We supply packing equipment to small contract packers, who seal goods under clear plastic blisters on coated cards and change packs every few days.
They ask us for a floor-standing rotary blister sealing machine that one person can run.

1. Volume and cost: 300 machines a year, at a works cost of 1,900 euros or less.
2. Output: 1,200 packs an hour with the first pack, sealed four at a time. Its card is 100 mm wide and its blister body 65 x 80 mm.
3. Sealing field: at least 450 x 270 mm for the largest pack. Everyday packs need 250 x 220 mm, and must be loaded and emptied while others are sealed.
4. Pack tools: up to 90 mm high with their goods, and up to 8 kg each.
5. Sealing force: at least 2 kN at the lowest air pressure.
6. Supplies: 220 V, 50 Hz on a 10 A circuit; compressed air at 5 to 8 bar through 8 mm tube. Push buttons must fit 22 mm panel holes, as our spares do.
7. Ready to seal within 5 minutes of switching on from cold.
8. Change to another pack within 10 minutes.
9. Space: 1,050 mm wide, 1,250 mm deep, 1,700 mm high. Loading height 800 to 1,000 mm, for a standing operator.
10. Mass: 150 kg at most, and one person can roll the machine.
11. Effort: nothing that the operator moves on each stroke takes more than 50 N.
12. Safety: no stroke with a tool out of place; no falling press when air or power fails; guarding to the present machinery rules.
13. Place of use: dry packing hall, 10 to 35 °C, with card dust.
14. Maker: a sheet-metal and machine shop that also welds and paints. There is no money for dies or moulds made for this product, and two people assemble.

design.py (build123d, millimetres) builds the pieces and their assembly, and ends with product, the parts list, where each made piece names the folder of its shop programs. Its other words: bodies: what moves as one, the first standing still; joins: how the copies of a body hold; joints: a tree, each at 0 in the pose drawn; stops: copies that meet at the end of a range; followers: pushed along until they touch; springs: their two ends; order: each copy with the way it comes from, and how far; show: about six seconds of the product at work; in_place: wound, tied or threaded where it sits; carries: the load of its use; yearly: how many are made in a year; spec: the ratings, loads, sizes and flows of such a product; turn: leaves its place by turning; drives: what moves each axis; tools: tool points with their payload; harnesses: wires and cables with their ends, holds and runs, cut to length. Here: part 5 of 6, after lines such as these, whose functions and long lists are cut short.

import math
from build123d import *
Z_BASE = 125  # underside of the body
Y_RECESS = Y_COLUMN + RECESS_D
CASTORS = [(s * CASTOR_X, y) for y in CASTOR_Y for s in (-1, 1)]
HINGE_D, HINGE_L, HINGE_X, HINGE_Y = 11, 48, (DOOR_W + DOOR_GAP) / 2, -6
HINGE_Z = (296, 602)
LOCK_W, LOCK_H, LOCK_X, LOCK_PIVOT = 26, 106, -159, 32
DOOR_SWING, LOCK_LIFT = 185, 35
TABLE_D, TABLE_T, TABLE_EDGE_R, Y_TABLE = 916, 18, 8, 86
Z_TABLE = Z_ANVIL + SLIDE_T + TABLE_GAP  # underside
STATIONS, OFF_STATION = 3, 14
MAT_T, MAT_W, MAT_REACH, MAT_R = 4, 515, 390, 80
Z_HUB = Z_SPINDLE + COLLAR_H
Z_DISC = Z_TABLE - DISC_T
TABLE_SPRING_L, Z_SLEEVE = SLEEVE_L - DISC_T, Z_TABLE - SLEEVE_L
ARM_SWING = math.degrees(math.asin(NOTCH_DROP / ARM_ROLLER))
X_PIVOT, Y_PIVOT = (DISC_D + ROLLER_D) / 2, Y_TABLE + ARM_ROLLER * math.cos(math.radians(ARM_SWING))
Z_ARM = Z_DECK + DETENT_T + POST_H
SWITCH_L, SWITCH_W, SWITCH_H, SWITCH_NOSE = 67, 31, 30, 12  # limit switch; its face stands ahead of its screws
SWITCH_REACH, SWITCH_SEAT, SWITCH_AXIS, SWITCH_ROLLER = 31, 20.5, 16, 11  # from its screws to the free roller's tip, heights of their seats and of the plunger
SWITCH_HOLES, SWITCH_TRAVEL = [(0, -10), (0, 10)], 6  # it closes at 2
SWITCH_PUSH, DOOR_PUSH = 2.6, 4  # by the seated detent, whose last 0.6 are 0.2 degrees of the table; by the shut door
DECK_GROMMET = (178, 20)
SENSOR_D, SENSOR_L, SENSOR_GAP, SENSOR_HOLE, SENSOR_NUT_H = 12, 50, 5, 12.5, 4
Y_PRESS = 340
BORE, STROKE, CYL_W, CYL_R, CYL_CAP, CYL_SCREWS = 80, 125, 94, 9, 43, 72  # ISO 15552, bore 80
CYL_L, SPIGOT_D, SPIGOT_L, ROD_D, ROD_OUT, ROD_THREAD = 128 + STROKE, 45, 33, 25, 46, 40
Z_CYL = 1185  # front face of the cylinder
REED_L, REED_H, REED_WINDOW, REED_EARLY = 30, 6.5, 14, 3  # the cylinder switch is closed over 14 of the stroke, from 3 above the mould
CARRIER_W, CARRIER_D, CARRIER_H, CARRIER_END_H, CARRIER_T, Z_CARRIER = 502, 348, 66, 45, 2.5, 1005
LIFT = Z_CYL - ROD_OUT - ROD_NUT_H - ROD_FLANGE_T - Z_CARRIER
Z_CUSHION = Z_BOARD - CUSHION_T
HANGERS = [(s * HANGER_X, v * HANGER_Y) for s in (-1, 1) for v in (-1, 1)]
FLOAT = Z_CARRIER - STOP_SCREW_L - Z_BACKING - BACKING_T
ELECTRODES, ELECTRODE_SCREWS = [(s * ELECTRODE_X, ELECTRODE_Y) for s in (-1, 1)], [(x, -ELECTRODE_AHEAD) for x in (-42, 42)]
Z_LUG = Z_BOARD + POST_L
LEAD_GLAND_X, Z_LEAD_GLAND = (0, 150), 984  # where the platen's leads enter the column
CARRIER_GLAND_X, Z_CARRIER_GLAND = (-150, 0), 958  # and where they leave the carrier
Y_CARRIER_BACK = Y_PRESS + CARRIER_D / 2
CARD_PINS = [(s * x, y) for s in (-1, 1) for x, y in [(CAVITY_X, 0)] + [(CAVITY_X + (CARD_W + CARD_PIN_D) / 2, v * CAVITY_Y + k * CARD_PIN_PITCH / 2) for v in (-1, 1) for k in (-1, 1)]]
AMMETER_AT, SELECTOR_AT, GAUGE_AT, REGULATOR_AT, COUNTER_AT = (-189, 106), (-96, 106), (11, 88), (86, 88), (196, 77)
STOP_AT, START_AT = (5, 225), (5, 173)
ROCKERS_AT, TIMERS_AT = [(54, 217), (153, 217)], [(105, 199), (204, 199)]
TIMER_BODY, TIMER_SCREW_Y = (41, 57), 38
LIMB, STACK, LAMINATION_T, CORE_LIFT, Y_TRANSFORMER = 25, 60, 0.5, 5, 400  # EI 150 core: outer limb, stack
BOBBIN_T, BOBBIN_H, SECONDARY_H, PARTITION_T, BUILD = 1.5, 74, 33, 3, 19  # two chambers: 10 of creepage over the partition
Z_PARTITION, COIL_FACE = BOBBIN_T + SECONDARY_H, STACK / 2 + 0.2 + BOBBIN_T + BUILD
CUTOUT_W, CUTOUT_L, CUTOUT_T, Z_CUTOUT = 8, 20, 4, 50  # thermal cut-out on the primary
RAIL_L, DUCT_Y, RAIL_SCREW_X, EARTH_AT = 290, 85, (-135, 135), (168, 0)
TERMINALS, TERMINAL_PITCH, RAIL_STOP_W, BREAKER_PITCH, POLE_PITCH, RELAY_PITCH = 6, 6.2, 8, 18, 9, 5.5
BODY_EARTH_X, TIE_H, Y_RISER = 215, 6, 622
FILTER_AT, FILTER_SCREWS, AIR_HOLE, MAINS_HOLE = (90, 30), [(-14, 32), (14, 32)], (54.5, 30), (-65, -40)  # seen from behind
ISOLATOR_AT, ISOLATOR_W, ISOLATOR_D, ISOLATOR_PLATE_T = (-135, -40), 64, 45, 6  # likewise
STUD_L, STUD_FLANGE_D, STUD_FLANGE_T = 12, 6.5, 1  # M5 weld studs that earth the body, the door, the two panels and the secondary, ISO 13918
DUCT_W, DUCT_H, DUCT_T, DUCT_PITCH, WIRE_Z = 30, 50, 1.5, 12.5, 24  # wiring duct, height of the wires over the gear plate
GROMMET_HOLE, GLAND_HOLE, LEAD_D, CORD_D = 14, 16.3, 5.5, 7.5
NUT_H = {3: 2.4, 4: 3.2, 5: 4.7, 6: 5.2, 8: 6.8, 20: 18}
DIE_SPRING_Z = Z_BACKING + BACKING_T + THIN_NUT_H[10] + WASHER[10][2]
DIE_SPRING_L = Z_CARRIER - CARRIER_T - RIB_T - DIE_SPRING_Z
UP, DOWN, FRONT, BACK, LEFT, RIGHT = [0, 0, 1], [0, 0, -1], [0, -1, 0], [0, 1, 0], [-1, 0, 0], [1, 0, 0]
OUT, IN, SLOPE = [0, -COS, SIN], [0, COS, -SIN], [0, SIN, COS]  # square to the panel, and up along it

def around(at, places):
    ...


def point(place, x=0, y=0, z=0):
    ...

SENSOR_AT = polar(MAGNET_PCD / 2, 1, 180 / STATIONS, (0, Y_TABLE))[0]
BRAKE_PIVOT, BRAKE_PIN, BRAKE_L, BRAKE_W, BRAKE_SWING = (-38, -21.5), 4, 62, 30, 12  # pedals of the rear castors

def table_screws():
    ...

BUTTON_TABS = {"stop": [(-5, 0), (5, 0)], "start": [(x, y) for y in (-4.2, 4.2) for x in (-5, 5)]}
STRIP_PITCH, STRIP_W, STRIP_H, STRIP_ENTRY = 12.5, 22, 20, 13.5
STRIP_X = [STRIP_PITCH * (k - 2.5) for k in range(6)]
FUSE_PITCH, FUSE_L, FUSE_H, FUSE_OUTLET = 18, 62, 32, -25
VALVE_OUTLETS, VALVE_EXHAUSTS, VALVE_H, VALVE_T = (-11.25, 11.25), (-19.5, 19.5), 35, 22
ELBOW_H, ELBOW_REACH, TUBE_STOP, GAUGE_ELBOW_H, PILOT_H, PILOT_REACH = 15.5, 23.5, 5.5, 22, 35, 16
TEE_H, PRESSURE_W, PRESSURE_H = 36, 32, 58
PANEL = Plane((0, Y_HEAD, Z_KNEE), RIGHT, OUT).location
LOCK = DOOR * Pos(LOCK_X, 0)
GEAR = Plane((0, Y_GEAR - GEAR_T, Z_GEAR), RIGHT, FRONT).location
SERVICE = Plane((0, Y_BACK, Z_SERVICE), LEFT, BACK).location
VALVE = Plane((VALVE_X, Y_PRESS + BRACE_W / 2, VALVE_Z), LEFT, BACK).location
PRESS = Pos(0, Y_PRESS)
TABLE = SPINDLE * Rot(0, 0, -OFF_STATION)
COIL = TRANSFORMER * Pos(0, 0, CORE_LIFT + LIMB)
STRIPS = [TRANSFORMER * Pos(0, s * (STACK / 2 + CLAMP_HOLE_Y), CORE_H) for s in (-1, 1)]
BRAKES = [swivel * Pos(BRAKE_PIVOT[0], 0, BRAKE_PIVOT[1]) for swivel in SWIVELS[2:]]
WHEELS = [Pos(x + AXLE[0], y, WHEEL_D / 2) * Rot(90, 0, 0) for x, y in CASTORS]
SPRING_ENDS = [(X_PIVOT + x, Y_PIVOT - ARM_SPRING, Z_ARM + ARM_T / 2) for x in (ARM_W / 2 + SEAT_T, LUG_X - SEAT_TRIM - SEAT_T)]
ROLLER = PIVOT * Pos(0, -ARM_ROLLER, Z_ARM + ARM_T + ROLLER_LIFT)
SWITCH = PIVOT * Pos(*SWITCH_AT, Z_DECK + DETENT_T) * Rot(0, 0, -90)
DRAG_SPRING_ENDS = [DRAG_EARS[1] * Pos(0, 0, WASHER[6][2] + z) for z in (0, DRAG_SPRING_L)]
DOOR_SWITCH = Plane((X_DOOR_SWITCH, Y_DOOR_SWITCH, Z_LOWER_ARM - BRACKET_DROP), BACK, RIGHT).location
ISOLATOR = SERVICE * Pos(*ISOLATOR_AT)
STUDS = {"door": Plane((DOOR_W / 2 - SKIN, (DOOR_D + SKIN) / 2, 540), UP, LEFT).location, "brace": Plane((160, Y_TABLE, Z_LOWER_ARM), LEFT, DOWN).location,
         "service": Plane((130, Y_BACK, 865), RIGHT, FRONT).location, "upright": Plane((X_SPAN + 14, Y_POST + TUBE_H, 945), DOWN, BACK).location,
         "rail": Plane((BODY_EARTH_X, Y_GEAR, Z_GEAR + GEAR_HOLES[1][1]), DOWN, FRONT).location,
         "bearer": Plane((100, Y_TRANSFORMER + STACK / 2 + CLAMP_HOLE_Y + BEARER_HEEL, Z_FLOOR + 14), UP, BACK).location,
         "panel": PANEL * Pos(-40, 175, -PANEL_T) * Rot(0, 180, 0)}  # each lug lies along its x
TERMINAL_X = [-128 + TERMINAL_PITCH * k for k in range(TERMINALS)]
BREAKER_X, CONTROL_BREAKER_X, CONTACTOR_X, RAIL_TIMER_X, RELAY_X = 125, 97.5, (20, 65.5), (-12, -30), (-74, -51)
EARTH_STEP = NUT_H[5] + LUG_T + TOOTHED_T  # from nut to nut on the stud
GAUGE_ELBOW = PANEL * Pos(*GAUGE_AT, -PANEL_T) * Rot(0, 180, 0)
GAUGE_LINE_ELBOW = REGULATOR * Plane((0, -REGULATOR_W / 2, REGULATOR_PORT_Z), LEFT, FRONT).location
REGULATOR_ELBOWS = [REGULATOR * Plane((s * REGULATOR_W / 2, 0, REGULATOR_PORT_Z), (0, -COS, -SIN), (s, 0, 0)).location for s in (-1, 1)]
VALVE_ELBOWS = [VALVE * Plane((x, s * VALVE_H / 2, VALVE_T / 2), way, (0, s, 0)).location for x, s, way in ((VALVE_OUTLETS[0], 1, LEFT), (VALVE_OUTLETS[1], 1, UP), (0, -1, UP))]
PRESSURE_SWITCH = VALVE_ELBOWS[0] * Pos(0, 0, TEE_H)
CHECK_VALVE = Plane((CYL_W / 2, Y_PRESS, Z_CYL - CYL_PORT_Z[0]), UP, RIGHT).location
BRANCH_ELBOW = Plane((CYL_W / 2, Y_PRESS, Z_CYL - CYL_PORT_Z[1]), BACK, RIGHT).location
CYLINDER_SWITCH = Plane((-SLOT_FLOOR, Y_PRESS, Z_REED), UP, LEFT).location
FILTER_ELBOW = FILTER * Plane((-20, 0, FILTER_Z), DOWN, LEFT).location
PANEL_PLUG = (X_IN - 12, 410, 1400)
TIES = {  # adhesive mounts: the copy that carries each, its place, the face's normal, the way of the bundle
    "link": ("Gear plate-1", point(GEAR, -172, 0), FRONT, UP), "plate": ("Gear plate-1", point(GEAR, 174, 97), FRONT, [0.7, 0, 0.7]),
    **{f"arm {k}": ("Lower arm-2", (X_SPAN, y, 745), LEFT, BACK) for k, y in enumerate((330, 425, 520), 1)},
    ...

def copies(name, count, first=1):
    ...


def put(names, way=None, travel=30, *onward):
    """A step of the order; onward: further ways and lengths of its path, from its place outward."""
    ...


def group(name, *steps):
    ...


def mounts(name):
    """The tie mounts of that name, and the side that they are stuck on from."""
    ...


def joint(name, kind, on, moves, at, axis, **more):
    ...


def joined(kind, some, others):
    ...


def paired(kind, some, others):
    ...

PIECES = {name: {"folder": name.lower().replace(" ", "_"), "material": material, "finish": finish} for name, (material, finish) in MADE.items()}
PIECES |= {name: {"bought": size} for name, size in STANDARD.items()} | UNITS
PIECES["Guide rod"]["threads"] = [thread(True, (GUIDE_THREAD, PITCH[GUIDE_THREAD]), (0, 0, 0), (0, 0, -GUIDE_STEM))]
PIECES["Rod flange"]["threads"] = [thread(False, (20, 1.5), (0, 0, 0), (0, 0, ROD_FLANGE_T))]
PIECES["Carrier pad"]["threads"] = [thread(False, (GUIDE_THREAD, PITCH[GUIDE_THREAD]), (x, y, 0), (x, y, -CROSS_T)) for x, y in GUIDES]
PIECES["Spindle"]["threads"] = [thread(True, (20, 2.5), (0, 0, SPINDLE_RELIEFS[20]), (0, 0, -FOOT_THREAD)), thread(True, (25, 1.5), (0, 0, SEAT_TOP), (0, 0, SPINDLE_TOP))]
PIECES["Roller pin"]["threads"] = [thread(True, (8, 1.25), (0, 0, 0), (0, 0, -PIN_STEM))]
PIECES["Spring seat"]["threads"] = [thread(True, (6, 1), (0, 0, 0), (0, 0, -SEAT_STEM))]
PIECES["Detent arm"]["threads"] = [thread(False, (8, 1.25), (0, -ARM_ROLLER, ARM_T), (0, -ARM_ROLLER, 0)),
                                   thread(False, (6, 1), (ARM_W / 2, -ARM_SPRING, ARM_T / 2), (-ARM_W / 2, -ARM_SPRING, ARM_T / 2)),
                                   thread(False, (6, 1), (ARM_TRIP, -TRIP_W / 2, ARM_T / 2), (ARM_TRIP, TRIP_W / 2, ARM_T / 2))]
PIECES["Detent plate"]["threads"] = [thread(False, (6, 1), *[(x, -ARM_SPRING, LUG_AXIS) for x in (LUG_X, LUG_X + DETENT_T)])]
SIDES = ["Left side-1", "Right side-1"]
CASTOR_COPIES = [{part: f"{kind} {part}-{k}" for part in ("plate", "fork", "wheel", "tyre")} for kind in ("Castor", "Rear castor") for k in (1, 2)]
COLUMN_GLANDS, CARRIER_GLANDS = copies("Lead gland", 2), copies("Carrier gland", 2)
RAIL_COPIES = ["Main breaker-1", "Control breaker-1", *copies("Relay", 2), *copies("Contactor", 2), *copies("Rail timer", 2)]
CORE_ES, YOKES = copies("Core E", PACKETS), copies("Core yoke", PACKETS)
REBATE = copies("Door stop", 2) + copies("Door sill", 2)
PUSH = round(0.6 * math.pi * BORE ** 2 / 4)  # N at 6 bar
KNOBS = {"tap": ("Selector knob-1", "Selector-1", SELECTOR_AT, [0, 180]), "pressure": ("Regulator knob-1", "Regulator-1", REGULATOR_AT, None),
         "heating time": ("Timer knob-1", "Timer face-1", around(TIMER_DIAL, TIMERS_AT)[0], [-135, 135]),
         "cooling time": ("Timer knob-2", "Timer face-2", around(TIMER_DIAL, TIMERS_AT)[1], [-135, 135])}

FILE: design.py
# ---------------------------------------------------------------- wiring and hoses
# Supply: 220 V 50 Hz, 6.8 A, by cord and isolator to the two-pole 10 A breaker; earth to the stud, the body, both panels, the door and the valve.
# Toothed washers cut through the paint and earth the covers, the hatch and the transformer's core. No mains reaches carrier or platen.
# Primary: breaker, cycle contactor (2), heating contactor (1), ammeter, selector, tap, winding, thermal cut-out.
# Secondary, 35 to 46 V and 35 A at most, earthed at its middle and so 23 V to earth: two 25 A fuses, 6 mm2 leads, electrodes, the mould's pins and ribbon.
# Control, 220 V behind the 2 A breaker: door switch, power rocker and stop button give READY, and the cooling timer's closed contact RUN.
# While the lift line holds 2 bar, which is more than the valve needs to shift, the start button gives GO;
# in automatic relay 1 does, once the turn sensor has latched it halfway between two stations.
# When the table switch has been closed for 0.5 s, rail timer 2 closes 15-18 and passes GO on, through 15-16 of rail timer 1, as DOWN: to the valve and the cycle contactor.
# 3 above the mould the cylinder switch pulls relay 2 in. Only through it does the cycle contactor hold itself, and the start button may be let go.
# Wherever the platen stops, the lift line empties, and the pressure switch cuts off the start button and drops relay 1. Short of the mould, that lifts the platen, unheated and uncounted.
# On the mould, through relay 2, it counts and starts the heating timer, which keeps the heating contactor closed and then starts the cooling timer.
# That one drops the cycle contactor, and all coils are dead again.
# Rail timer 1 watches the pulse itself: after 4 s (for the trial mould; 10 s at most) it drops valve and cycle contactor, which breaks the primary and lifts the electrodes off the mould.
# The stop button, an open door, a table off station or a power cut does the same. Nothing restarts by itself, and no stroke is stored without air.
# The start button's second contact keeps the timers run out while it is held, so that it gives one stroke only.
# Pressure switch leads: 1-2 and 3-4 are closed under pressure, 3-5 without.
# Panel timer pins: 2 and 7 coil, 8 common, 5 closed and 6 open until the time is up. The panel is wired on the bench, and plugs in on a service loop.
# Air, 6 bar: slide valve, filter, regulator with gauge, 5/2 valve, cylinder; the upper line pilots the lower port's check valve.
def way_of(place, way):
    return list(Vector(point(place, *way)) - place.position)


def end(on, by, place, at, out, row=RIGHT, **more):
    """An end at a point of a place, with its ways in that place's axes."""
    return {"on": on, "by": by, "at": point(place, *at), "out": way_of(place, out), "row": way_of(place, row)} | more


def lug(on, stud):
    return end(on, "ring M5", STUDS[stud], (0, 0, STUD_FLANGE_T), RIGHT, UP)


def tied(across, *names):
    order = list(TIES)
    return {n: {"tie": f"Tie mount-{order.index(n) + 1}", "at": list(Vector(TIES[n][1]) + Vector(TIES[n][2]) * (TIE_H + across / 2)), "along": TIES[n][3]} for n in names}


def glands(k):
    return {f"column {k}": {"by": COLUMN_GLANDS[k - 1], "at": [LEAD_GLAND_X[k - 1], Y_RECESS + 10, Z_LEAD_GLAND], "along": BACK},
            f"carrier {k}": {"by": CARRIER_GLANDS[k - 1], "at": [CARRIER_GLAND_X[k - 1], Y_CARRIER_BACK - 11, Z_CARRIER_GLAND], "along": BACK}}


def recess_loop(k):
    return [f"column {k}", 230, [(LEAD_GLAND_X[k - 1] + CARRIER_GLAND_X[k - 1]) / 2, 556, 965], f"carrier {k}"]


def chains(*nets):
    """Control wires from terminal to terminal."""
    return [[net, a, b, NEUTRAL if net == "N1" else RED, 0.3] for net, *chain in nets for a, b in zip(chain, chain[1:])]


def hose(name, size, first, last, *via, holds=None, after="Bush screw-1"):
    return {"name": name, "after": after, "ends": {"a": first, "b": last}, "holds": holds or {}, "runs": [["a", *via, "b"]],
            "cables": [{"kind": f"PU hose {size[0]}x{size[1]}", "d": size[0], "from": "a", "to": "b"}]}


def elbow_end(on, place, axis=ELBOW_H):
    return end(on, "fitting", place, (TUBE_STOP, 0, axis), RIGHT, UP)


def button_end(name, at):
    pins = {str(k): point(PANEL, *tab, -47) for k, tab in enumerate(around(at, BUTTON_TABS[name]), 1)}
    return end(f"{name.title()} button-1", "spade 4.8", PANEL, (*at, -47), DOWN, pins=pins)


def strip_end(y, z, out):
    return end("Terminal strip-1", "screw", STRIPS[0], (0, y, z), out, pins={str(k): point(STRIPS[0], x, y, z) for k, x in enumerate(STRIP_X, 1)})


def panel_plug(out, mate):
    return {"by": f"pluggable 5.08 {len(PLUG)}", "at": list(PANEL_PLUG), "out": out, "row": UP, "mates": mate}


def timer_end(k, row):
    """A row of four terminals."""
    x, y = TIMERS_AT[k - 1][0], TIMERS_AT[k - 1][1] + ROWS[row] * TIMER_BODY[1] / 2
    pins = {pin: point(PANEL, x + TIMER_PITCH * (n - 1.5), y, TIMER_WIRE_Z) for n, pin in enumerate(TIMER_PINS[row])}
    return end(f"Timer-{k}", "ferrule", PANEL, (x, y, TIMER_WIRE_Z), (0, ROWS[row], 0), pins=pins)


def rail_end(copy, x, half, row):
    y, out, kind = ROWS[row] * half, (0, ROWS[row], 0), copy.split("-")[0]
    if kind not in RAIL_PINS:
        return end(copy, "ferrule", GEAR, (x, y, WIRE_Z), out, pitch=BREAKER_PITCH)
    marks, pitch = RAIL_PINS[kind][row], RAIL_PINS[kind]["pitch"]
    pins = {mark: point(GEAR, x + pitch * (n - (len(marks) - 1) / 2), y, WIRE_Z) for n, mark in enumerate(marks) if mark}
    return end(copy, "ferrule", GEAR, (x, y, WIRE_Z), out, pins=pins)


RAIL_PINS = {  # from the left; A1-A2 is the coil
    "Contactor": {"top": ("1", "3", "5", "A1"), "foot": ("2", "4", "6", "A2"), "pitch": POLE_PITCH},  # 1-2, 3-4 and 5-6 close
    "Rail timer": {"top": ("A1", None, "15"), "foot": ("16", "18", "A2"), "pitch": RELAY_PITCH},  # when the time is up, 15-16 opens and 15-18 closes
    "Relay": {"top": ("12", "14", "24", "22"), "foot": ("A1", "11", "21", "A2"), "pitch": RELAY_PITCH}}  # 11-14 and 21-24 close
TIMER_PINS, TIMER_PITCH, TIMER_WIRE_Z = {"top": "6543", "foot": "7812"}, 8, -65
PLUG = {net: f"plug.{k}" for k, net in enumerate(("PE", "N1", "SHUT", "RUN", "START", "AUTO", "PRESSED", "HEAT", "PULSE", "TAP1", "TAP2", "TAP3", "TAP4"), 1)}
RAIL_DEVICES = {name: (copy, x, half, DUCT_PITCH * round(x / DUCT_PITCH)) for name, copy, x, half in (  # copy, place along the rail, half its height, the duct's slot beside it
    *[(f"x{k}", f"Terminal-{k}", x, 24) for k, x in enumerate(TERMINAL_X, 1)], ("turned", "Relay-1", RELAY_X[0], 36), ("closed", "Relay-2", RELAY_X[1], 36),
    ("limit", "Rail timer-1", RAIL_TIMER_X[0], 42.5), ("settle", "Rail timer-2", RAIL_TIMER_X[1], 42.5),
    ("k1", "Contactor-1", CONTACTOR_X[0], 42.5), ("k2", "Contactor-2", CONTACTOR_X[1], 42.5),
    ("q2", "Control breaker-1", CONTROL_BREAKER_X, 42.5), ("q1", "Main breaker-1", BREAKER_X, 42.5))}
ROWS = {"top": 1, "foot": -1}
RAIL_ENDS = {f"{name} {row}": rail_end(copy, x, half, row) for name, (copy, x, half, _) in RAIL_DEVICES.items() for row in ROWS}
SLOTS = sorted({device[3] for device in RAIL_DEVICES.values()})
DUCT_NODES = {f"{row} {k}": {"at": point(GEAR, x + DUCT_PITCH, s * DUCT_Y, WIRE_Z), "along": RIGHT} for k, x in enumerate(SLOTS, 1) for row, s in ROWS.items() if row == "top" or x < CONTROL_BREAKER_X}
LAST_NODE = {row: sum(node.startswith(row) for node in DUCT_NODES) for row in ROWS}
TOP_END, FOOT_END = (f"{row} {LAST_NODE[row]}" for row in ROWS)
MAINS_END, CONTROL_END = RAIL_ENDS.pop("q1 foot"), RAIL_ENDS.pop("q2 foot")
BROWN, BLUE, EARTH, BOND = "1.5 mm2 brown", "1.5 mm2 blue", "1.5 mm2 green-yellow", "2.5 mm2 green-yellow flex"
RED, NEUTRAL = "0.75 mm2 red", "0.75 mm2 blue"
HARNESSES = [
    {"name": "Mains cord", "after": "Service screw-1",
     "ends": {"plug": {"by": "open", "at": point(SERVICE, *MAINS_HOLE, 52), "out": FRONT}, "q1": MAINS_END,
              "strip": {"by": "strip", "at": point(SERVICE, *MAINS_HOLE, -30), "along": FRONT},
              **{name: end("Isolator-1", "ferrule", ISOLATOR, (0, y, -ISOLATOR_D), DOWN, pitch=14) for name, y in (("line", 14), ("load", -14))},
              "pe": end("Earth stud-1", "ring M5", GEAR, (*EARTH_AT, NUT_H[5]), FRONT, UP)},
     "holds": {"gland": {"by": "Mains gland-1", "at": point(SERVICE, *MAINS_HOLE, 10), "along": BACK}, **tied(CORD_D, "cord 1", "cord 2", "rail 1", "mains"),
               "rear fork": {"at": [150, 570, 740], "along": FRONT}, "front fork": {"at": point(GEAR, 185, -DUCT_Y, WIRE_Z), "along": LEFT}},
     "runs": [["plug", 42, "gland", 40, "strip", 140, [100, 605, 755], "rear fork"], {"via": ["strip", 125, [100, 603, 792], "line"], "cover": "sleeve"},
              {"via": ["load", 75, "rear fork", 135, [185, 525, 708], "cord 1", 131, "cord 2", 100, [228, 305, 697], "rail 1", 110, "mains", 128, [230, 277, 475], "front fork"], "cover": "sleeve"},
              ["front fork", 98, point(GEAR, BREAKER_X + 12, -DUCT_Y, WIRE_Z), "q1"], ["front fork", 105, point(GEAR, 155, -50, 28), "pe"]],
     "cables": [{"kind": "3x1.5 cable", "d": CORD_D, "from": "plug", "to": "strip", "cores": [["L", "1", "1", "brown", 6.8], ["N", "2", "2", "blue", 6.8], ["PE", "3", "3", "green-yellow", 0]]}],
     "wires": [["L", "strip.1", "line.1", BROWN, 6.8], ["N", "strip.2", "line.2", BLUE, 6.8], ["PE", "strip.3", "pe.1", EARTH],
               ["L0", "load.1", "q1.1", BROWN, 6.8], ["N0", "load.2", "q1.2", BLUE, 6.8]]},
    {"name": "Door bond", "after": "Lock screw-1",
     "ends": {"door": lug("Bond stud-1", "door"), "brace": lug("Bond stud-2", "brace")},
     "runs": [["brace", 275, [100, 80, 680], [150, 45, 610], "door"]],
     "wires": [["PE", "brace.1", "door.1", BOND]]},
    {"name": "Service panel bond", "after": "Service screw-1",
     "ends": {"panel": lug("Bond stud-3", "service"), "upright": lug("Bond stud-4", "upright")},
     "runs": [["panel", 145, [205, 662, 860], "upright"]],
     "wires": [["PE", "panel.1", "upright.1", BOND]]},
    {"name": "Loom", "after": "Bush screw-1",
     "ends": {**RAIL_ENDS, "q2 foot": CONTROL_END, "plug": panel_plug(BACK, "Panel loom.plug"),
              "stud": end("Earth stud-1", "ring M5", GEAR, (*EARTH_AT, NUT_H[5] + EARTH_STEP), BACK, UP),
              "body": lug("Bond stud-5", "rail"), "taps": strip_end(0, STRIP_H, UP),
              "switch": end("Table switch-1", "lead", SWITCH, (SWITCH_L - SWITCH_NOSE, 0, SWITCH_AXIS), RIGHT, BACK, pitch=3),
              "door": end("Door switch-1", "ferrule", DOOR_SWITCH, (SWITCH_L - SWITCH_NOSE, 0, SWITCH_AXIS), RIGHT, BACK, pitch=3),
              "sensor": end("Turn sensor-1", "lead", Pos(*SENSOR_AT), (0, 0, Z_TABLE - SENSOR_GAP - SENSOR_L), DOWN, pitch=2.5),
              "pressure": end("Pressure switch-1", "lead", PRESSURE_SWITCH, (-PRESSURE_W / 2, 0, PRESSURE_H - 15), LEFT, BACK, pitch=2.5),
              "reed": end("Cylinder switch-1", "lead", CYLINDER_SWITCH, (REED_L / 2, 0, REED_H - 1.5), RIGHT, BACK, pitch=2.5),
              "valve": end("Valve coil-1", "screw", VALVE, (84.5, 31.5, VALVE_T / 2), RIGHT, UP, pitch=3)},
     "holds": {**DUCT_NODES, **tied(14, "plate", "arm 1", "arm 2", "arm 3", "post 1", "post 2", "post 3", "post 4", "side 1", "side 2"),
               **tied(5.5, "door lead", "rail 2", "reed mount"), **tied(7, "link", "switch lead 1", "switch lead 2", "switch lead 3"), **tied(9, "tap leads", "valve 1", "valve 2", "valve 3"),
               "valve fork": {"at": [-125, 455, 1240], "along": [0, -0.5, 0.87]}},
     "runs": [*[{"via": [f"{row} {k}", 0, f"{row} {k + 1}"], "in": duct} for row, duct in (("top", "Duct-2"), ("foot", "Duct-1")) for k in range(1, LAST_NODE[row])],
              *[{"via": [f"{row} {SLOTS.index(slot) + 1}", 0, point(GEAR, slot, s * (DUCT_Y - 12), WIRE_Z), f"{name} {row}"], "dressed": True}
                for name, (_, _, _, slot) in RAIL_DEVICES.items() for row, s in ROWS.items() if f"{name} {row}" in RAIL_ENDS],
              {"via": [FOOT_END, 0, point(GEAR, SLOTS[-2] - 12, -DUCT_Y, WIRE_Z), point(GEAR, SLOTS[-2], 12 - DUCT_Y, WIRE_Z), "q2 foot"], "dressed": True},
              ["top 1", 138, point(GEAR, -155, DUCT_Y - 3, WIRE_Z), "link", 138, point(GEAR, -155, 3 - DUCT_Y, WIRE_Z), "foot 1"],
              [TOP_END, 100, point(GEAR, 155, DUCT_Y - 3, WIRE_Z), "stud"], [TOP_END, 104, point(GEAR, 195, DUCT_Y - 15, 14), "body"],
              {"via": [TOP_END, 44, "plate", 150, [192, 275, 690], "arm 1", 97, "arm 2", 97, "arm 3", 140, [191, 600, 750], "post 1", 147, "post 2", 147, "post 3", 147, "post 4",
                       150, [196, 612, 1283], "side 1", 115, "side 2"], "cover": "spiral"},
              ["side 2", 65, "plug"],
              {"via": ["arm 2", 275, [165, 372, 700], [125, 340, 620], "tap leads", 300, [80, 350, 420], "taps"], "cover": "sleeve"},
              {"via": ["link", 130, "rail 2", 145, [-212, 265, 703], "door lead", 145, "door"], "cover": "sleeve"},
              {"via": ["plate", 130, [193, 268, 680], "switch lead 3", 90, "switch lead 2", 96, "switch lead 1", 150, [*DECK_GROMMET, 812], [*DECK_GROMMET, 828], "switch"], "cover": "sleeve"},
              {"via": ["switch lead 3", 175, [120, 205, 765], "sensor"], "cover": "sleeve"},
              {"via": ["post 4", 170, [165, 605, 1265], [150, 590, 1205], "valve 1", 121, "valve 2", 140, "valve 3", 100, "valve fork"], "cover": "sleeve"},
              ["valve fork", 75, "valve"], {"via": ["valve fork", 210, [-100, 425, 1330], "pressure"], "cover": "sleeve"},
              {"via": ["valve fork", 150, "reed mount", 100, "reed"], "cover": "sleeve"}],
     "wires": [["L1", "q1 top.1", "k2 top.1", BROWN, 6.8], ["L1", "q1 top.1", "q2 top.1", BROWN, 0.3], ["LINE", "k2 foot.2", "k1 foot.2", BROWN, 6.8],
               ["PULSE", "k1 top.1", PLUG["PULSE"], BROWN, 6.8], ["PULSE", "k1 top.1", "limit top.A1", BROWN, 0.1],
               *[[f"TAP{k}", PLUG[f"TAP{k}"], f"taps.{k + 2}", "1.5 mm2 black", 6.8] for k in range(1, 5)],
               ["N1", "q1 top.2", "taps.1", BLUE, 6.8], ["N1", "q1 top.2", "x1 top.1", BLUE, 0.3], ["N1", "x1 foot.1", "limit foot.A2", BLUE, 0.1],
               ["PE", "stud.1", "body.1", EARTH], ["PE", "stud.1", PLUG["PE"], EARTH], ["PE", "body.1", "valve.3", "0.75 mm2 green-yellow"],
               *chains(("CONTROL", "q2 foot.1", "door.1"), ("SHUT", "door.2", "x2 foot.1"), ("SHUT", "x2 top.1", PLUG["SHUT"]),
                       ("RUN", PLUG["RUN"], "x3 top.1", "switch.1"), ("RUN", "x3 foot.1", "turned foot.21", "closed foot.11"), ("SEATED", "switch.2", "settle top.A1"),
                       ("AUTO", PLUG["AUTO"], "pressure.1"), ("AIR", "pressure.2", "x4 top.1", "sensor.1"), ("AIR", "x4 foot.1", "turned foot.11"),
                       ("TURNED", "sensor.2", "turned top.14", "turned foot.A1"), ("START", PLUG["START"], "pressure.4"),
                       ("GO", "pressure.3", "x5 top.1", "turned top.24", "settle top.15"), ("GO", "x5 foot.1", "k2 foot.4"), ("SETTLED", "settle foot.18", "limit top.15"),
                       ("DOWN", "limit foot.16", "x6 foot.1"), ("DOWN", "reed.1", "k2 top.A1", "x6 top.1", "valve.1"),
                       ("CLOSED", "reed.2", "closed foot.A1"), ("HOLD", "closed top.14", "k2 top.3"),
                       ("STALLED", "pressure.5", "closed foot.21"), ("PRESSED", "closed top.24", PLUG["PRESSED"]), ("HEAT", PLUG["HEAT"], "k1 top.A1"),
                       ("N1", "x1 foot.1", *[f"{coil} foot.A2" for coil in ("turned", "closed", "settle", "k1", "k2")]), ("N1", "x1 top.1", PLUG["N1"], "valve.2"))]},
    {"name": "Panel loom", "after": "Counter-1",
     "ends": {"plug": panel_plug(FRONT, "Loom.plug") | {"after": "@panel"}, "bond": lug("Panel stud-1", "panel"),
              "counter": end("Counter-1", "ferrule", PANEL, (*COUNTER_AT, -45), DOWN, pitch=8),
              **{f"timer{k} {row}": timer_end(k, row) for k in (1, 2) for row in ROWS},
              **{name: end(f"Rocker case-{k}", "spade 6.3", PANEL, (*ROCKERS_AT[k - 1], -28), DOWN, BACK, pitch=9) for k, name in ((1, "power"), (2, "auto"))},
              "stop": button_end("stop", STOP_AT), "start": button_end("start", START_AT),
              "selector": end("Selector-1", "ferrule", PANEL, (*SELECTOR_AT, -42), DOWN, pitch=8),
              "ammeter": end("Ammeter-1", "screw", PANEL, (*AMMETER_AT, -48), DOWN, pitch=32)},
     "holds": {**tied(12, "panel 1", "panel 2", "panel 3"), **tied(5.5, "panel 4", "panel stop", "timer 1", "timer 2")},
     "runs": [{"via": ["plug", 340, [232, 345, 1350], [230, 290, 1298], [225, 235, 1340], "panel 1"], "cover": "spiral"},
              ["panel 1", 107, "panel 2", 97, "panel 3"], ["panel 3", 95, point(PANEL, -80, 160, -12), "bond"],
              ["panel 1", 130, point(PANEL, 190, 110, -70), "counter"], ["panel 1", 95, "timer2 foot"], ["panel 1", 135, point(PANEL, 148, 175, -65), "auto"],
              ["panel 2", 100, "timer1 foot"], ["panel 2", 135, point(PANEL, 60, 175, -65), "power"], ["panel 2", 115, point(PANEL, 28, 148, -70), "start"],
              *[{"via": [hold, 125, point(PANEL, x - 28, y - 40, -40), f"timer {k}", 95, point(PANEL, x - 19, y + 69, -60), f"timer{k} top"], "cover": "ties"}
                for k, (hold, (x, y)) in enumerate(zip(("panel 2", "panel 1"), TIMERS_AT), 1)],
              ["panel 3", 110, point(PANEL, -55, 160, -35), "panel stop", 135, point(PANEL, -18, 235, -70), "stop"], ["panel 3", 125, point(PANEL, -65, 140, -65), "selector"],
              ["panel 3", 93, "panel 4", 135, point(PANEL, -170, 135, -70), "ammeter"]],
     "wires": [["PE", PLUG["PE"], "bond.1", EARTH], ["PULSE", PLUG["PULSE"], "ammeter.1", BROWN, 6.8], ["METERED", "ammeter.2", "selector.1", BROWN, 6.8],
               *[[f"TAP{k}", f"selector.{k + 1}", PLUG[f"TAP{k}"], "1.5 mm2 black", 6.8] for k in range(1, 5)],
               *chains(("SHUT", PLUG["SHUT"], "power.1"), ("ON", "power.2", "stop.1"), ("READY", "start.1", "stop.2", "start.3", "auto.1", "timer2 foot.8"),
                       ("RUN", "start.4", "timer2 top.5", PLUG["RUN"]), ("START", "start.2", PLUG["START"]), ("AUTO", "auto.2", PLUG["AUTO"]),
                       ("PRESSED", PLUG["PRESSED"], "timer1 foot.8", "counter.1", "timer1 foot.7"), ("HEAT", "timer1 top.5", PLUG["HEAT"]), ("COOL", "timer1 top.6", "timer2 foot.7"),
                       ("N1", PLUG["N1"], "counter.2", "timer2 foot.2", "auto.3", "timer1 foot.2", "power.3"))]},
    {"name": "Primary tails", "after": "Strip screw-1",
     "ends": {"coil": end("Primary winding-1", "lead", COIL, (0, -STACK / 2 - 9, BOBBIN_H - BOBBIN_T), UP, pitch=6), "strip": strip_end(-STRIP_W / 2, STRIP_ENTRY, FRONT),
              "cutout": end("Thermal cutout-1", "lead", COIL, (0, -COIL_FACE - CUTOUT_T / 2, Z_CUTOUT + CUTOUT_L / 2), UP, pitch=3)},
     "runs": [{"via": ["coil", 0, point(COIL, 0, -65, 90), point(COIL, 0, -88, 102), "strip"], "dressed": True},
              {"via": ["cutout", 0, point(COIL, -8, -68, 72), point(COIL, -25, -90, 100), "strip"], "dressed": True}],
     "wires": [[net, a, f"strip.{k}", "1 mm2 white silicone", 6.8] for net, a, k in (
         ("N1", "cutout.1", 1), ("GUARDED", "cutout.2", 2), ("GUARDED", "coil.1", 2), *[(f"TAP{k}", f"coil.{k + 1}", k + 2) for k in range(1, 5)])]},
    {"name": "Secondary tails", "after": "Strip screw-1",
     "ends": {"coil": end("Secondary winding-1", "lead", COIL, (0, COIL_FACE, BOBBIN_T + SECONDARY_H / 2), BACK, pitch=STRIP_PITCH),
              "fuses": end("Fuse block-1", "screw", STRIPS[1], (0, FUSE_L / 2, STRIP_ENTRY), BACK, pitch=FUSE_PITCH), "earth": lug("Bond stud-6", "bearer") | {"after": "Bond nut-6"}},
     "runs": [["coil", 160, point(COIL, 0, 115, 70), "fuses"], ["coil", 175, point(COIL, 55, 90, 40), "earth"]],
     "wires": [*[[f"TAIL{k}", f"coil.{k}", f"fuses.{k}", "6 mm2 white silicone", 35] for k in (1, 2)], ["PE", "coil.3", "earth.1", "6 mm2 green-yellow silicone"]]},
    {"name": "Electrode leads", "after": "Post nut-1",
     "ends": {"fuses": end("Fuse block-1", "screw", STRIPS[1], (0, FUSE_OUTLET, FUSE_H), UP, pitch=FUSE_PITCH, after="Bush screw-1"),
              **{f"post{k}": end(f"Electrode post-{k}", "ring M6", PRESS, (*at, Z_LUG), FRONT, UP) for k, at in enumerate(ELECTRODES, 1)}},
     "holds": {name: hold | {"after": "Bush screw-1"} for name, hold in {**tied(10, "leads 1", "recess 1", "recess 2"), **glands(1), **glands(2)}.items()},
     "runs": [["fuses", 290, [-30, 395, 395], "leads 1", 475, [20, 470, 690], "recess 1", 76, "recess 2"],
              ["recess 2", 148, [15, 655, 965], *recess_loop(1), 150, [-112, 440, 945], "post1"], ["recess 2", 148, [135, 655, 965], *recess_loop(2), 150, [38, 440, 945], "post2"]],
     "wires": [[f"ELECTRODE{k}", f"fuses.{k}", f"post{k}.1", "6 mm2 black silicone", 35] for k in (1, 2)]},
    hose("Supply hose", (8, 5), elbow_end("Filter elbow-1", FILTER_ELBOW) | {"after": "Service screw-1"}, elbow_end("Regulator elbow-1", REGULATOR_ELBOWS[0]),
         305, [-70, 640, 865], "air 1", 96, "air 2", 96, "air 3", 148, [-197, 595, 1278], "supply 1", 109, "supply 2", 109, "supply 3", 135, [-200, 264, 1262], "brace", 300, [5, 225, 1195],
         holds=tied(8, "air 1", "air 2", "air 3", "supply 1", "supply 2", "supply 3", "brace")),

    hose("Valve feed hose", (8, 5), elbow_end("Regulator elbow-2", REGULATOR_ELBOWS[1]), elbow_end("Valve elbow-2", VALVE_ELBOWS[2]),
         335, [135, 195, 1215], [180, 235, 1215], [185, 285, 1262], "feed 1", 70, "feed 2", 145, "floor 1", 120, [102, 552, 1184], "floor 2", 135, holds=tied(8, "feed 1", "feed 2", "floor 1", "floor 2")),
    hose("Lift hose", (8, 5), elbow_end("Valve tee-1", VALVE_ELBOWS[0]), elbow_end("Check valve-1", CHECK_VALVE), 170, [60, 410, 1282], [66, 360, 1270]),
    hose("Press hose", (8, 5), elbow_end("Valve elbow-1", VALVE_ELBOWS[1]), elbow_end("Branch elbow-1", BRANCH_ELBOW), 335, [10, 510, 1345]),
    hose("Pilot hose", (4, 2.5), end("Branch elbow-1", "fitting", BRANCH_ELBOW, (-PILOT_REACH, 0, PILOT_H), LEFT, UP),
         end("Check valve-1", "fitting", CHECK_VALVE, (0, PILOT_REACH, PILOT_H), BACK), 135, [72, 300, 1385], "pilot", 135, [72, 300, 1238], holds=tied(4, "pilot")),
    hose("Gauge hose", (6, 4), elbow_end("Gauge line elbow-1", GAUGE_LINE_ELBOW), elbow_end("Gauge elbow-1", GAUGE_ELBOW, GAUGE_ELBOW_H),
         98, point(PANEL, 45, 49, -26), "panel 5", 118, point(PANEL, -42, 62, -20), holds=tied(6, "panel 5"), after="Counter-1"),
]

product = {
    "name": "Rotary blister sealing machine",
    "yearly": 300,
    "pieces": PIECES,
    "bodies": {
        "frame": [],
        "table": ["Table-1", "Mat-1", "Hub-1", "Hub circlip-1", "Index disc-1", *copies("Bearing outer ring", 2), *copies("Hub screw", 6),
                  *[c for part in ("insert", "sleeve", "spring", "washer", "bolt") for c in copies(f"Table {part}", 6)],
                  *copies("Magnet", STATIONS)],  # under the platen it rocks 0.1 degrees on its springs
        "carrier": ["Piston rod-1", "Rod nut-1", "Rod flange-1", "Carrier-1", "Carrier pad-1", *copies("Carrier rib", 2), *copies("Guide rod", 2),
                    *copies("Guide collar", 2), *copies("Rod flange washer", 4), *copies("Rod flange bolt", 4), *copies("Stop screw", 4), *copies("Stop nut", 4),
                    *CARRIER_GLANDS, *copies("Carrier gland nut", 2)],
        "platen": ["Backing plate-1", "Insulating board-1", "Cushion-1", *copies("Stiffener washer", 10), *copies("Stiffener screw", 10),
                   *[c for name in ("Hanger bolt", "Hanger washer", "Seat washer", "Hanger nut", "Board screw", "Board nut", "Electrode screw") for c in copies(name, 4)],
                   *[c for name in ("Platen stiffener", "Electrode", "Electrode post", "Post washer", "Post nut", "Terminal boot") for c in copies(name, 2)]],
        "detent arm": ["Detent arm-1", "Arm bush-1", "Roller pin-1", "Roller inner ring-1", "Spring seat-1", "Trip screw-1", "Trip nut-1"],
        "roller": ["Roller-1"],
        "plunger": ["Switch plunger-1"], "door plunger": ["Door switch plunger-1"],
        "door": ["Door-1", "Lock case-1", *copies("Hinge socket", 2), *copies("Lock screw", 2), "Bond stud-1", "Bond washer-1", "Bond nut-1"],
        "lock cam": ["Lock cam-1"],
        "lock handle": ["Lock handle-1"],
        **{f"fork {k}": [castor["fork"]] for k, castor in enumerate(CASTOR_COPIES, 1)},
        **{f"wheel {k}": [castor["wheel"], castor["tyre"]] for k, castor in enumerate(CASTOR_COPIES, 1)},
        **{f"pedal {k}": [f"Rear castor brake-{k}"] for k in (1, 2)},
        **{f"{name} knob": [knob[0]] for name, knob in KNOBS.items()},
        "stop cap": ["Stop cap-1"], "start cap": ["Start cap-1"], "power rocker": ["Rocker-1"], "mode rocker": ["Rocker-2"], "isolator knob": ["Isolator knob-1"],
    },
    "joins": [
        # MIG fillets in the C-frame, TIG stitches on the skin, spot welds round the door opening, studs by capacitor discharge
        *joined("weld", copies("Castor pad", 4) + copies("Shipping tab", 2) + copies("Floor bearer", 2) + ["Front-1"], "Floor-1"),
        *paired("weld", copies("Lower arm", 2) + copies("Upper arm", 2) + SIDES, copies("Upright", 2) * 3),
        *joined("weld", "Spindle brace-1", copies("Lower arm", 2) + ["Spindle boss-1"]),
        *joined("weld", ["Top brace-1", "Head floor-1"], copies("Upper arm", 2)), *joined("weld", copies("Bush pad", 2), "Top brace-1"),
        *joined("weld", "Front-1", copies("Lower arm", 2) + copies("Anvil", 2) + copies("Hinge pin", 2) + REBATE),
        *paired("weld", copies("Arm cap", 2), copies("Upper arm", 2)), *joined("weld", "Panel frame-1", ["Head floor-1", "Roof-1"]),
        *paired("weld", copies("Bond stud", 6) + ["Panel stud-1"], ["Door-1", "Spindle brace-1", "Service panel-1", "Upright-2", "Gear rail-2", "Floor bearer-2", "Panel-1"]),
        *joined("weld", ["Floor-1", "Front-1", "Head floor-1", "Panel frame-1", "Roof-1", *copies("Floor bearer", 2), *copies("Castor tie", 2)], SIDES),
        *joined("weld", SIDES, copies("Gear rail", 2)),
        *paired("weld", copies("Lower arm", 2) + copies("Upper arm", 2), SIDES * 2),
        *paired("weld", copies("Castor pad", 4), sorted(copies("Castor tie", 2) * 2)),
        *joined("weld", copies("Hinge socket", 2), "Door-1"),
        *joined("weld", copies("Carrier rib", 2), ["Carrier-1", "Carrier pad-1"]),
        ["Pivot post-1", "Detent plate-1", "weld"],
        # self-clinching nuts, then rivet nuts and fits
        *joined("press", copies("Cover nut", 8), SIDES[0]), *joined("press", copies("Cover nut", 8, 9), SIDES[1]),
        *joined("press", copies("Hatch nut", 4), "Roof-1"), *joined("press", copies("Deck nut", 4), "Front-1"),
        *joined("press", copies("Frame nut", 10), "Panel frame-1"), *joined("press", copies("Gear plate nut", 6), "Gear plate-1"),
        *paired("press", copies("Gear rail nut", 4), copies("Gear rail", 2) * 2), *paired("press", copies("Clamp nut", 8), sorted(copies("Core clamp", 4) * 2)),
        *paired("crimp", copies("Column nut", 4), copies("Upright", 2) * 2), *joined("crimp", copies("Bracket nut", 2), "Spindle brace-1"),
        *joined("press", copies("Bearing inner ring", 2), "Spindle-1"), *joined("press", copies("Bearing outer ring", 2), "Hub-1"), ["Hub circlip-1", "Hub-1", "snap"],
        *paired("crimp", copies("Slide nut", 6), sorted(copies("Anvil", 2) * 3)), *paired("press", copies("Anvil plug", 4), sorted(copies("Anvil", 2) * 2)),
        ["Arm bush-1", "Detent arm-1", "press"], ["Roller inner ring-1", "Roller pin-1", "press"], ["Cylinder switch-1", "Cylinder-1", "snap"],
        ["Mat-1", "Table-1", "glue"], ["Cushion-1", "Insulating board-1", "glue"], *joined("glue", copies("Magnet", STATIONS), "Table-1"),  # contact cement; epoxy
        *paired("solder", copies("Electrode post", 2), copies("Electrode", 2)), *paired("press", copies("Terminal boot", 2), copies("Electrode post", 2)),  # silver braze, by torch
        ["Mould board-1", "Floor-1", "rests"], *joined("press", copies("Card pin", len(CARD_PINS)) + copies("Mould dowel", 2), "Mould board-1"),
        *joined("glue", ["Mould board-1", "Face sheet-1"], "Underlay-1"),  # the face sheet is sold self-adhesive, with an etched back
        *joined("glue", ["Primary winding-1", "Secondary winding-1"], "Bobbin-1"), ["Thermal cutout-1", "Primary winding-1", "glue"],  # tape and varnish
        *joined("glue", "Bobbin-1", YOKES[::2]),  # varnish
        *[[f"Tie mount-{k}", tie[0], "glue"] for k, tie in enumerate(TIES.values(), 1)],
        *joined("glue", "Door seal-1", REBATE), *paired("snap", copies("Duct lid", 2), copies("Duct", 2)),
        *joined("snap", copies("Terminal", TERMINALS) + copies("Rail stop", 2) + RAIL_COPIES, "DIN rail-1"),
        *joined("press", ["Ammeter needle-1", *copies("Ammeter dial screw", 2)], "Ammeter-1"), ["Ammeter glass-1", "Ammeter-1", "glue"],
        ["Gauge needle-1", "Gauge-1", "press"], *joined("press", "Gauge bezel-1", ["Gauge-1", "Gauge glass-1"]),
        *joined("snap", copies("Rocker case", 2) + ["Counter-1"], "Panel-1"),
    ],
    "joints": [
        joint("press", "slide", "frame", "carrier", (0, Y_PRESS, Z_CYL), UP, range=[LIFT - STROKE, LIFT]),
        joint("float", "slide", "carrier", "platen", (0, Y_PRESS, Z_CARRIER), UP, range=[0, FLOAT]),
        joint("index", "hinge", "frame", "table", (0, Y_TABLE, Z_HUB), UP, holds_by=["Roller-1", "Index disc-1"]),
        joint("detent", "hinge", "frame", "detent arm", (X_PIVOT, Y_PIVOT, Z_ARM), UP, range=[round(-ARM_SWING - 0.3, 1), 0.3]),
        joint("roller", "hinge", "detent arm", "roller", point(ROLLER), UP),
        joint("table switch", "slide", "frame", "plunger", point(SWITCH, -SWITCH_NOSE, 0, SWITCH_AXIS), FRONT, range=[0, SWITCH_TRAVEL]),
        joint("door switch", "slide", "frame", "door plunger", point(DOOR_SWITCH, -SWITCH_NOSE, 0, SWITCH_AXIS), BACK, range=[-DOOR_PUSH, SWITCH_TRAVEL - DOOR_PUSH]),
        joint("isolator", "hinge", "frame", "isolator knob", point(ISOLATOR), BACK, range=[0, 90], holds_by=["Isolator knob-1", "Isolator-1"]),
        # shut, the door is held by its lock; open, it swings freely
        joint("door", "hinge", "frame", "door", (HINGE_X, HINGE_Y, HINGE_Z[0]), UP, range=[0, DOOR_SWING], after={"handle": LOCK_LIFT, "lock": 90}, lifts_off=True, holds_by="hand"),
        joint("lock", "hinge", "door", "lock cam", point(LOCK, 0, LOCK_PIVOT), FRONT, range=[0, 90], after={"handle": LOCK_LIFT}, holds_by=["Lock cam-1", "Lock case-1"]),
        joint("handle", "hinge", "lock cam", "lock handle", point(LOCK, 0, LOCK_PIVOT, 3.6), LEFT, range=[0, LOCK_LIFT], holds_by=["Lock handle-1", "Lock case-1"]),  # a keyed catch keeps it down
        *[joint(f"swivel {k}", "hinge", "frame", f"fork {k}", (*c, Z_BASE), UP) for k, c in enumerate(CASTORS, 1)],
        *[joint(f"wheel {k}", "hinge", f"fork {k}", f"wheel {k}", point(w), BACK) for k, w in enumerate(WHEELS, 1)],
        # a toggle in the castor keeps its pedal up or down, and locks the swivel as well
        *[joint(f"brake {k}", "hinge", f"fork {k + 2}", f"pedal {k}", point(brake), FRONT, range=[0, BRAKE_SWING], holds_by=[f"Rear castor brake-{k}", f"Rear castor fork-{k}"])
          for k, brake in enumerate(BRAKES, 1)],
        # the regulator's knob stops after some six turns, and the start button springs back
        *[joint(name, "hinge", "frame", f"{name} knob", point(PANEL, *at), IN, holds_by=[knob, case], **({"range": turn} if turn else {})) for name, (knob, case, at, turn) in KNOBS.items()],
        *[joint(name, "slide", "frame", f"{name} cap", point(PANEL, *at), IN, range=[0, 3], holds_by=[f"{name.title()} cap-1", f"{name.title()} button-1"]) for name, at in (("stop", STOP_AT), ("start", START_AT))],
        *[joint(name, "hinge", "frame", f"{name} rocker", point(PANEL, *ROCKERS_AT[k - 1], -1), LEFT, range=[0, 18], holds_by=[f"Rocker-{k}", f"Rocker case-{k}"]) for k, name in ((1, "power"), (2, "mode"))],
    ],
    "stops": [
        *[{"joint": "press", "at": at, "between": ["Piston rod-1", "Cylinder-1"]} for at in (LIFT, LIFT - STROKE)],
        {"joint": "float", "at": 0, "between": ["Hanger washer-1", "Carrier-1"]}, {"joint": "float", "at": FLOAT, "between": ["Backing plate-1", "Stop screw-1"]},
        {"joint": "door", "at": 0, "between": ["Door-1", "Door seal-1"]},
    ],
    "followers": [{"joint": "float", "between": ["Cushion-1", "Mat-1"], "toward": -1},
                  {"joint": "detent", "between": ["Roller-1", "Index disc-1"], "toward": -1},
                  {"joint": "table switch", "between": ["Switch plunger-1", "Trip screw-1"], "toward": -1},
                  {"joint": "door switch", "between": ["Door switch plunger-1", "Door-1"], "toward": -1}],
    "springs": [{"copy": "Detent spring-1", "from": ["detent arm", list(SPRING_ENDS[0])], "to": ["frame", list(SPRING_ENDS[1])]},
                {"copy": "Drag spring-1", "from": ["frame", point(DRAG_SPRING_ENDS[0])], "to": ["frame", point(DRAG_SPRING_ENDS[1])]},
                *[{"copy": f"Table spring-{k}", "from": ["table", point(TABLE, *at, Z_SLEEVE)], "to": ["table", point(TABLE, *at, Z_DISC)]} for k, at in enumerate(table_screws(), 1)],
                *[{"copy": f"Die spring-{k}", "from": ["platen", [x, Y_PRESS + y, DIE_SPRING_Z]], "to": ["carrier", [x, Y_PRESS + y, DIE_SPRING_Z + DIE_SPRING_L]]} for k, (x, y) in enumerate(HANGERS, 1)]],
    "drives": [{"joint": "press", "by": ["Cylinder-1", "Piston rod-1"], "rated": round(0.6 * math.pi * (BORE ** 2 - ROD_D ** 2) / 4), "peak": PUSH, "speed": 150, "brake": False}],
    "tools": [{"on": "Table-1", "at": [0, Y_TABLE - 250, Z_TABLE + TABLE_T + MAT_T], "payload_kg": 10},  # a loaded mould
              {"on": "Backing plate-1", "at": [0, Y_PRESS, Z_CUSHION], "payload_kg": 0}],
    "order": [
        # each weldment is coated after its last weld, and the nuts of studs and posts are tightened once their lugs are on
        # the welded body
        put("Spindle brace-1"), put("Spindle boss-1", UP, 60), put("Bond stud-2", DOWN), put(copies("Lower arm", 2), UP, 60), put(copies("Upright", 2), BACK), put("Bond stud-4", BACK),
        put(copies("Upper arm", 2), FRONT), put(copies("Arm cap", 2), FRONT), put("Top brace-1", UP, 100), put(copies("Bush pad", 2), UP, 70),
        group("front", put("Front-1"), put(copies("Deck nut", 4), DOWN), put(REBATE[:2], BACK), put(REBATE[2:], BACK), put(copies("Hinge pin", 2), FRONT)), put("@front", FRONT, 620),
        put(copies("Anvil", 2), UP), put("Head floor-1", FRONT, 460),
        group("floor", put("Floor-1"), put(copies("Castor pad", 4) + copies("Floor bearer", 2), UP), put("Bond stud-6", BACK),
              put(copies("Castor tie", 2), UP), put(copies("Shipping tab", 2), DOWN)),
        put("@floor", DOWN, 40),
        group("left side", put(SIDES[0]), put(copies("Cover nut", 8), FRONT, 10)), put("@left side", LEFT, 40),
        group("right side", put(SIDES[1]), put(copies("Cover nut", 8, 9), FRONT, 10)),
        group("lower rail", put("Gear rail-1"), put(["Gear rail nut-1", "Gear rail nut-3"], BACK)), put("@lower rail", RIGHT, 520),
        group("upper rail", put("Gear rail-2"), put(["Gear rail nut-2", "Gear rail nut-4"], BACK), put("Bond stud-5", FRONT)), put("@upper rail", RIGHT, 520),
        put("@right side", RIGHT, 40), group("panel frame", put("Panel frame-1"), put(copies("Frame nut", 10), IN)), put("@panel frame", IN, 10, UP, 280),
        group("roof", put("Roof-1"), put(copies("Hatch nut", 4), DOWN)), put("@roof", UP, 40),
        put([c for castor in CASTOR_COPIES for c in castor.values()] + copies("Rear castor brake", 2), DOWN), put(copies("Castor washer", 16), DOWN, 10), put(copies("Castor bolt", 16), DOWN, 20),
        put(copies("Column nut", 4), FRONT), put(copies("Bracket nut", 2), DOWN, 70, FRONT, 120),
        *[put(*mounts(name), 10, BACK, 520) for name in ("arm", "post", "valve", "cord", "air", "supply", "floor", "switch lead", "door lead")],
        *[put(*mounts(name), 40, BACK, 440) for name in ("side", "mains")],
        *[put(*mounts(name), 10, UP, 130, FRONT, 300) for name in ("brace", "feed")], *[put(*mounts(f"rail {k}"), 120, way, 80, FRONT, 200) for k, way in ((1, LEFT), (2, RIGHT))],
        # transformer and gear plate
        *[group(f"clamp {k}", put(f"Core clamp-{k}"), put(copies("Clamp nut", 2, 2 * k - 1), way)) for k, way in enumerate((UP, UP, DOWN, DOWN), 1)],
        group("transformer", put("Bobbin-1"), {"put": ["Primary winding-1"], "in_place": "wound"}, {"put": ["Secondary winding-1"], "in_place": "wound"}, put("Thermal cutout-1", FRONT),
              put(CORE_ES[::2], UP, 80), put(CORE_ES[1::2], DOWN, 80), put(YOKES[::2], DOWN), put(YOKES[1::2], UP),
              *[put(f"@clamp {k}", way) for k, way in enumerate((FRONT, BACK, FRONT, BACK), 1)],
              put(copies("Core bolt", 4), FRONT, 90), put(copies("Core nut", 4), BACK), put(["Terminal strip-1", "Fuse block-1"], UP), put(copies("Strip screw", 4), UP)),
        put("@transformer", UP, 60, FRONT, 500), put(copies("Transformer washer", 4), DOWN), put(copies("Transformer bolt", 4), DOWN), *[put(f"Bond {part}-6", BACK, 20, UP, 30, BACK, 220) for part in ("washer", "nut")],
        group("gear plate", put("Gear plate-1"), put(copies("Gear plate nut", 6), BACK), put(["DIN rail-1", *copies("Duct", 2)], FRONT), put(copies("Rail screw", 2) + copies("Duct screw", 4), FRONT, 50),
              *[put(*mounts(name)) for name in ("link", "plate", "leads", "tap leads")], put("Earth stud-1", BACK), *[put(f"Earth {c}", FRONT) for c in ("nut-1", "washer-1", "nut-2", "washer-2", "nut-3")],
              *[put(c, FRONT) for c in copies("Terminal", TERMINALS)], put(copies("Rail stop", 2), FRONT), *[put(c, FRONT) for c in RAIL_COPIES]),
        put("@gear plate", FRONT, 330), put(copies("Gear plate screw", 4), FRONT), *[put(f"Bond {part}-5", FRONT, 120, LEFT, 60, FRONT, 200) for part in ("washer", "nut")],
        # column cover, spindle and detent; thread locker on the spindle nut, hub screws, roller pin, inner spring seat, pivot bolt, detent and switch screws
        group("column cover", put("Column cover-1"), put(*mounts("recess")), put(COLUMN_GLANDS, BACK), put(copies("Lead gland nut", 2), FRONT)),
        put("@column cover", FRONT, 88, RIGHT, 520), put(copies("Column washer", 4), FRONT), put(copies("Column screw", 4), FRONT),
        put(["Anvil plug-1", "Anvil plug-3"], LEFT), put(["Anvil plug-2", "Anvil plug-4"], RIGHT),
        put(copies("Slide nut", 6), UP), put(copies("Slide", 2), UP), put(copies("Slide screw", 6), UP),
        group("hub", put("Hub-1"), put(["Bearing inner ring-2", "Bearing outer ring-2"], DOWN, 75), put("Hub circlip-1", DOWN, 60), put("Bearing spacer-1", DOWN, 60),
              put(["Bearing inner ring-1", "Bearing outer ring-1"], DOWN), put("Spindle-1", DOWN, 90), put("Lock nut-1", UP), put("Index disc-1", UP), put(copies("Hub screw", 6), UP)),
        group("drag", put("Drag collar-1"), put("Drag washer-1", RIGHT), put("Drag bolt-1", RIGHT, 75), *[put(f"Drag {c}", LEFT, 45) for c in ("washer-2", "spring-1", "washer-3", "nut-1")]),
        put("@drag", UP), put("Anchor washer-1", UP), put("Anchor screw-1", UP),  # the drag nut is run up once the hub is in
        group("turn sensor", put("Turn sensor-1"), put("Sensor nut-1", DOWN)), put("@turn sensor", UP), put("Sensor nut-2", DOWN, 120, FRONT, 220),
        put("Spindle shim-1", UP, 80), put("@hub", UP, 175), put("Spindle washer-1", DOWN, 45), put("Spindle nut-1", DOWN, 45), put("Deck grommet-1", UP),
        group("detent arm", put("Detent arm-1"), put("Arm bush-1", UP), put("Roller pin-1", UP), put(["Roller inner ring-1", "Roller-1"], UP), put("Spring seat-1", RIGHT),
              put("Trip screw-1", FRONT), put("Trip nut-1", BACK)),
        group("detent", put("Detent plate-1"), put("Pivot post-1", UP), put("Spring seat-2", LEFT, 20), put("Seat nut-1", RIGHT), put("@detent arm", UP), put("Pivot washer-1", UP), put("Pivot bolt-1", UP),
              put("Detent spring-1", UP), put(["Table switch-1", "Switch plunger-1"], RIGHT, 40), put(copies("Switch screw", 2), UP, 40)),
        put("@detent", RIGHT, 170), put(copies("Detent washer", 3), UP, 45), put(copies("Detent screw", 3), UP, 45),
        group("door switch", put("Door switch bracket-1"), put(["Door switch-1", "Door switch plunger-1"], RIGHT), put(copies("Switch screw", 2, 3), RIGHT, 40)),
        put("@door switch", DOWN, 30, FRONT, 120), *[put(copies(f"Bracket {part}", 2), DOWN, 70, FRONT, 120) for part in ("washer", "screw")],
        # press and platen; thread locker on the guide rods, on the screws of flanges, cylinder and bushes, and on the stop and board nuts
        put("Cylinder flange-1", DOWN), put(copies("Flange screw", 4), UP),
        group("valve", put(["Valve-1", "Valve coil-1"]), put(["Valve tee-1", "Valve elbow-1"], UP), put("Pressure switch-1", UP), put(["Valve elbow-2", *copies("Exhaust throttle", 2)], DOWN)),
        put("@valve", BACK, 290), put(copies("Valve screw", 2), BACK, 40),
        group("cylinder", put(["Cylinder-1", "Piston rod-1"]), put(["Check valve-1", "Branch elbow-1"], RIGHT), put(*mounts("pilot")), put(*mounts("reed"))),
        put("@cylinder", UP, 540), put(copies("Cylinder screw", 4), DOWN, 40), put("Cylinder switch-1", LEFT, 20, UP, 300), put("Rod nut-1", DOWN, 45), put("Rod flange-1", DOWN, 35),
        *[group(f"electrode {k}", put(f"Electrode-{k}"), put(f"Electrode post-{k}", UP)) for k in (1, 2)],
        group("platen", put("Insulating board-1"), put("Backing plate-1", UP), put(copies("Board screw", 4), DOWN, 50), put(copies("Board nut", 4), UP), put("Cushion-1", DOWN),
              put(copies("Platen stiffener", 2), UP), put(copies("Stiffener washer", 10), UP), put(copies("Stiffener screw", 10), UP),
              *[put(f"@electrode {k}", DOWN, 55) for k in (1, 2)], put(copies("Electrode screw", 4), DOWN), *[put(copies(name, 2), UP) for name in ("Post washer", "Post nut", "Terminal boot")]),
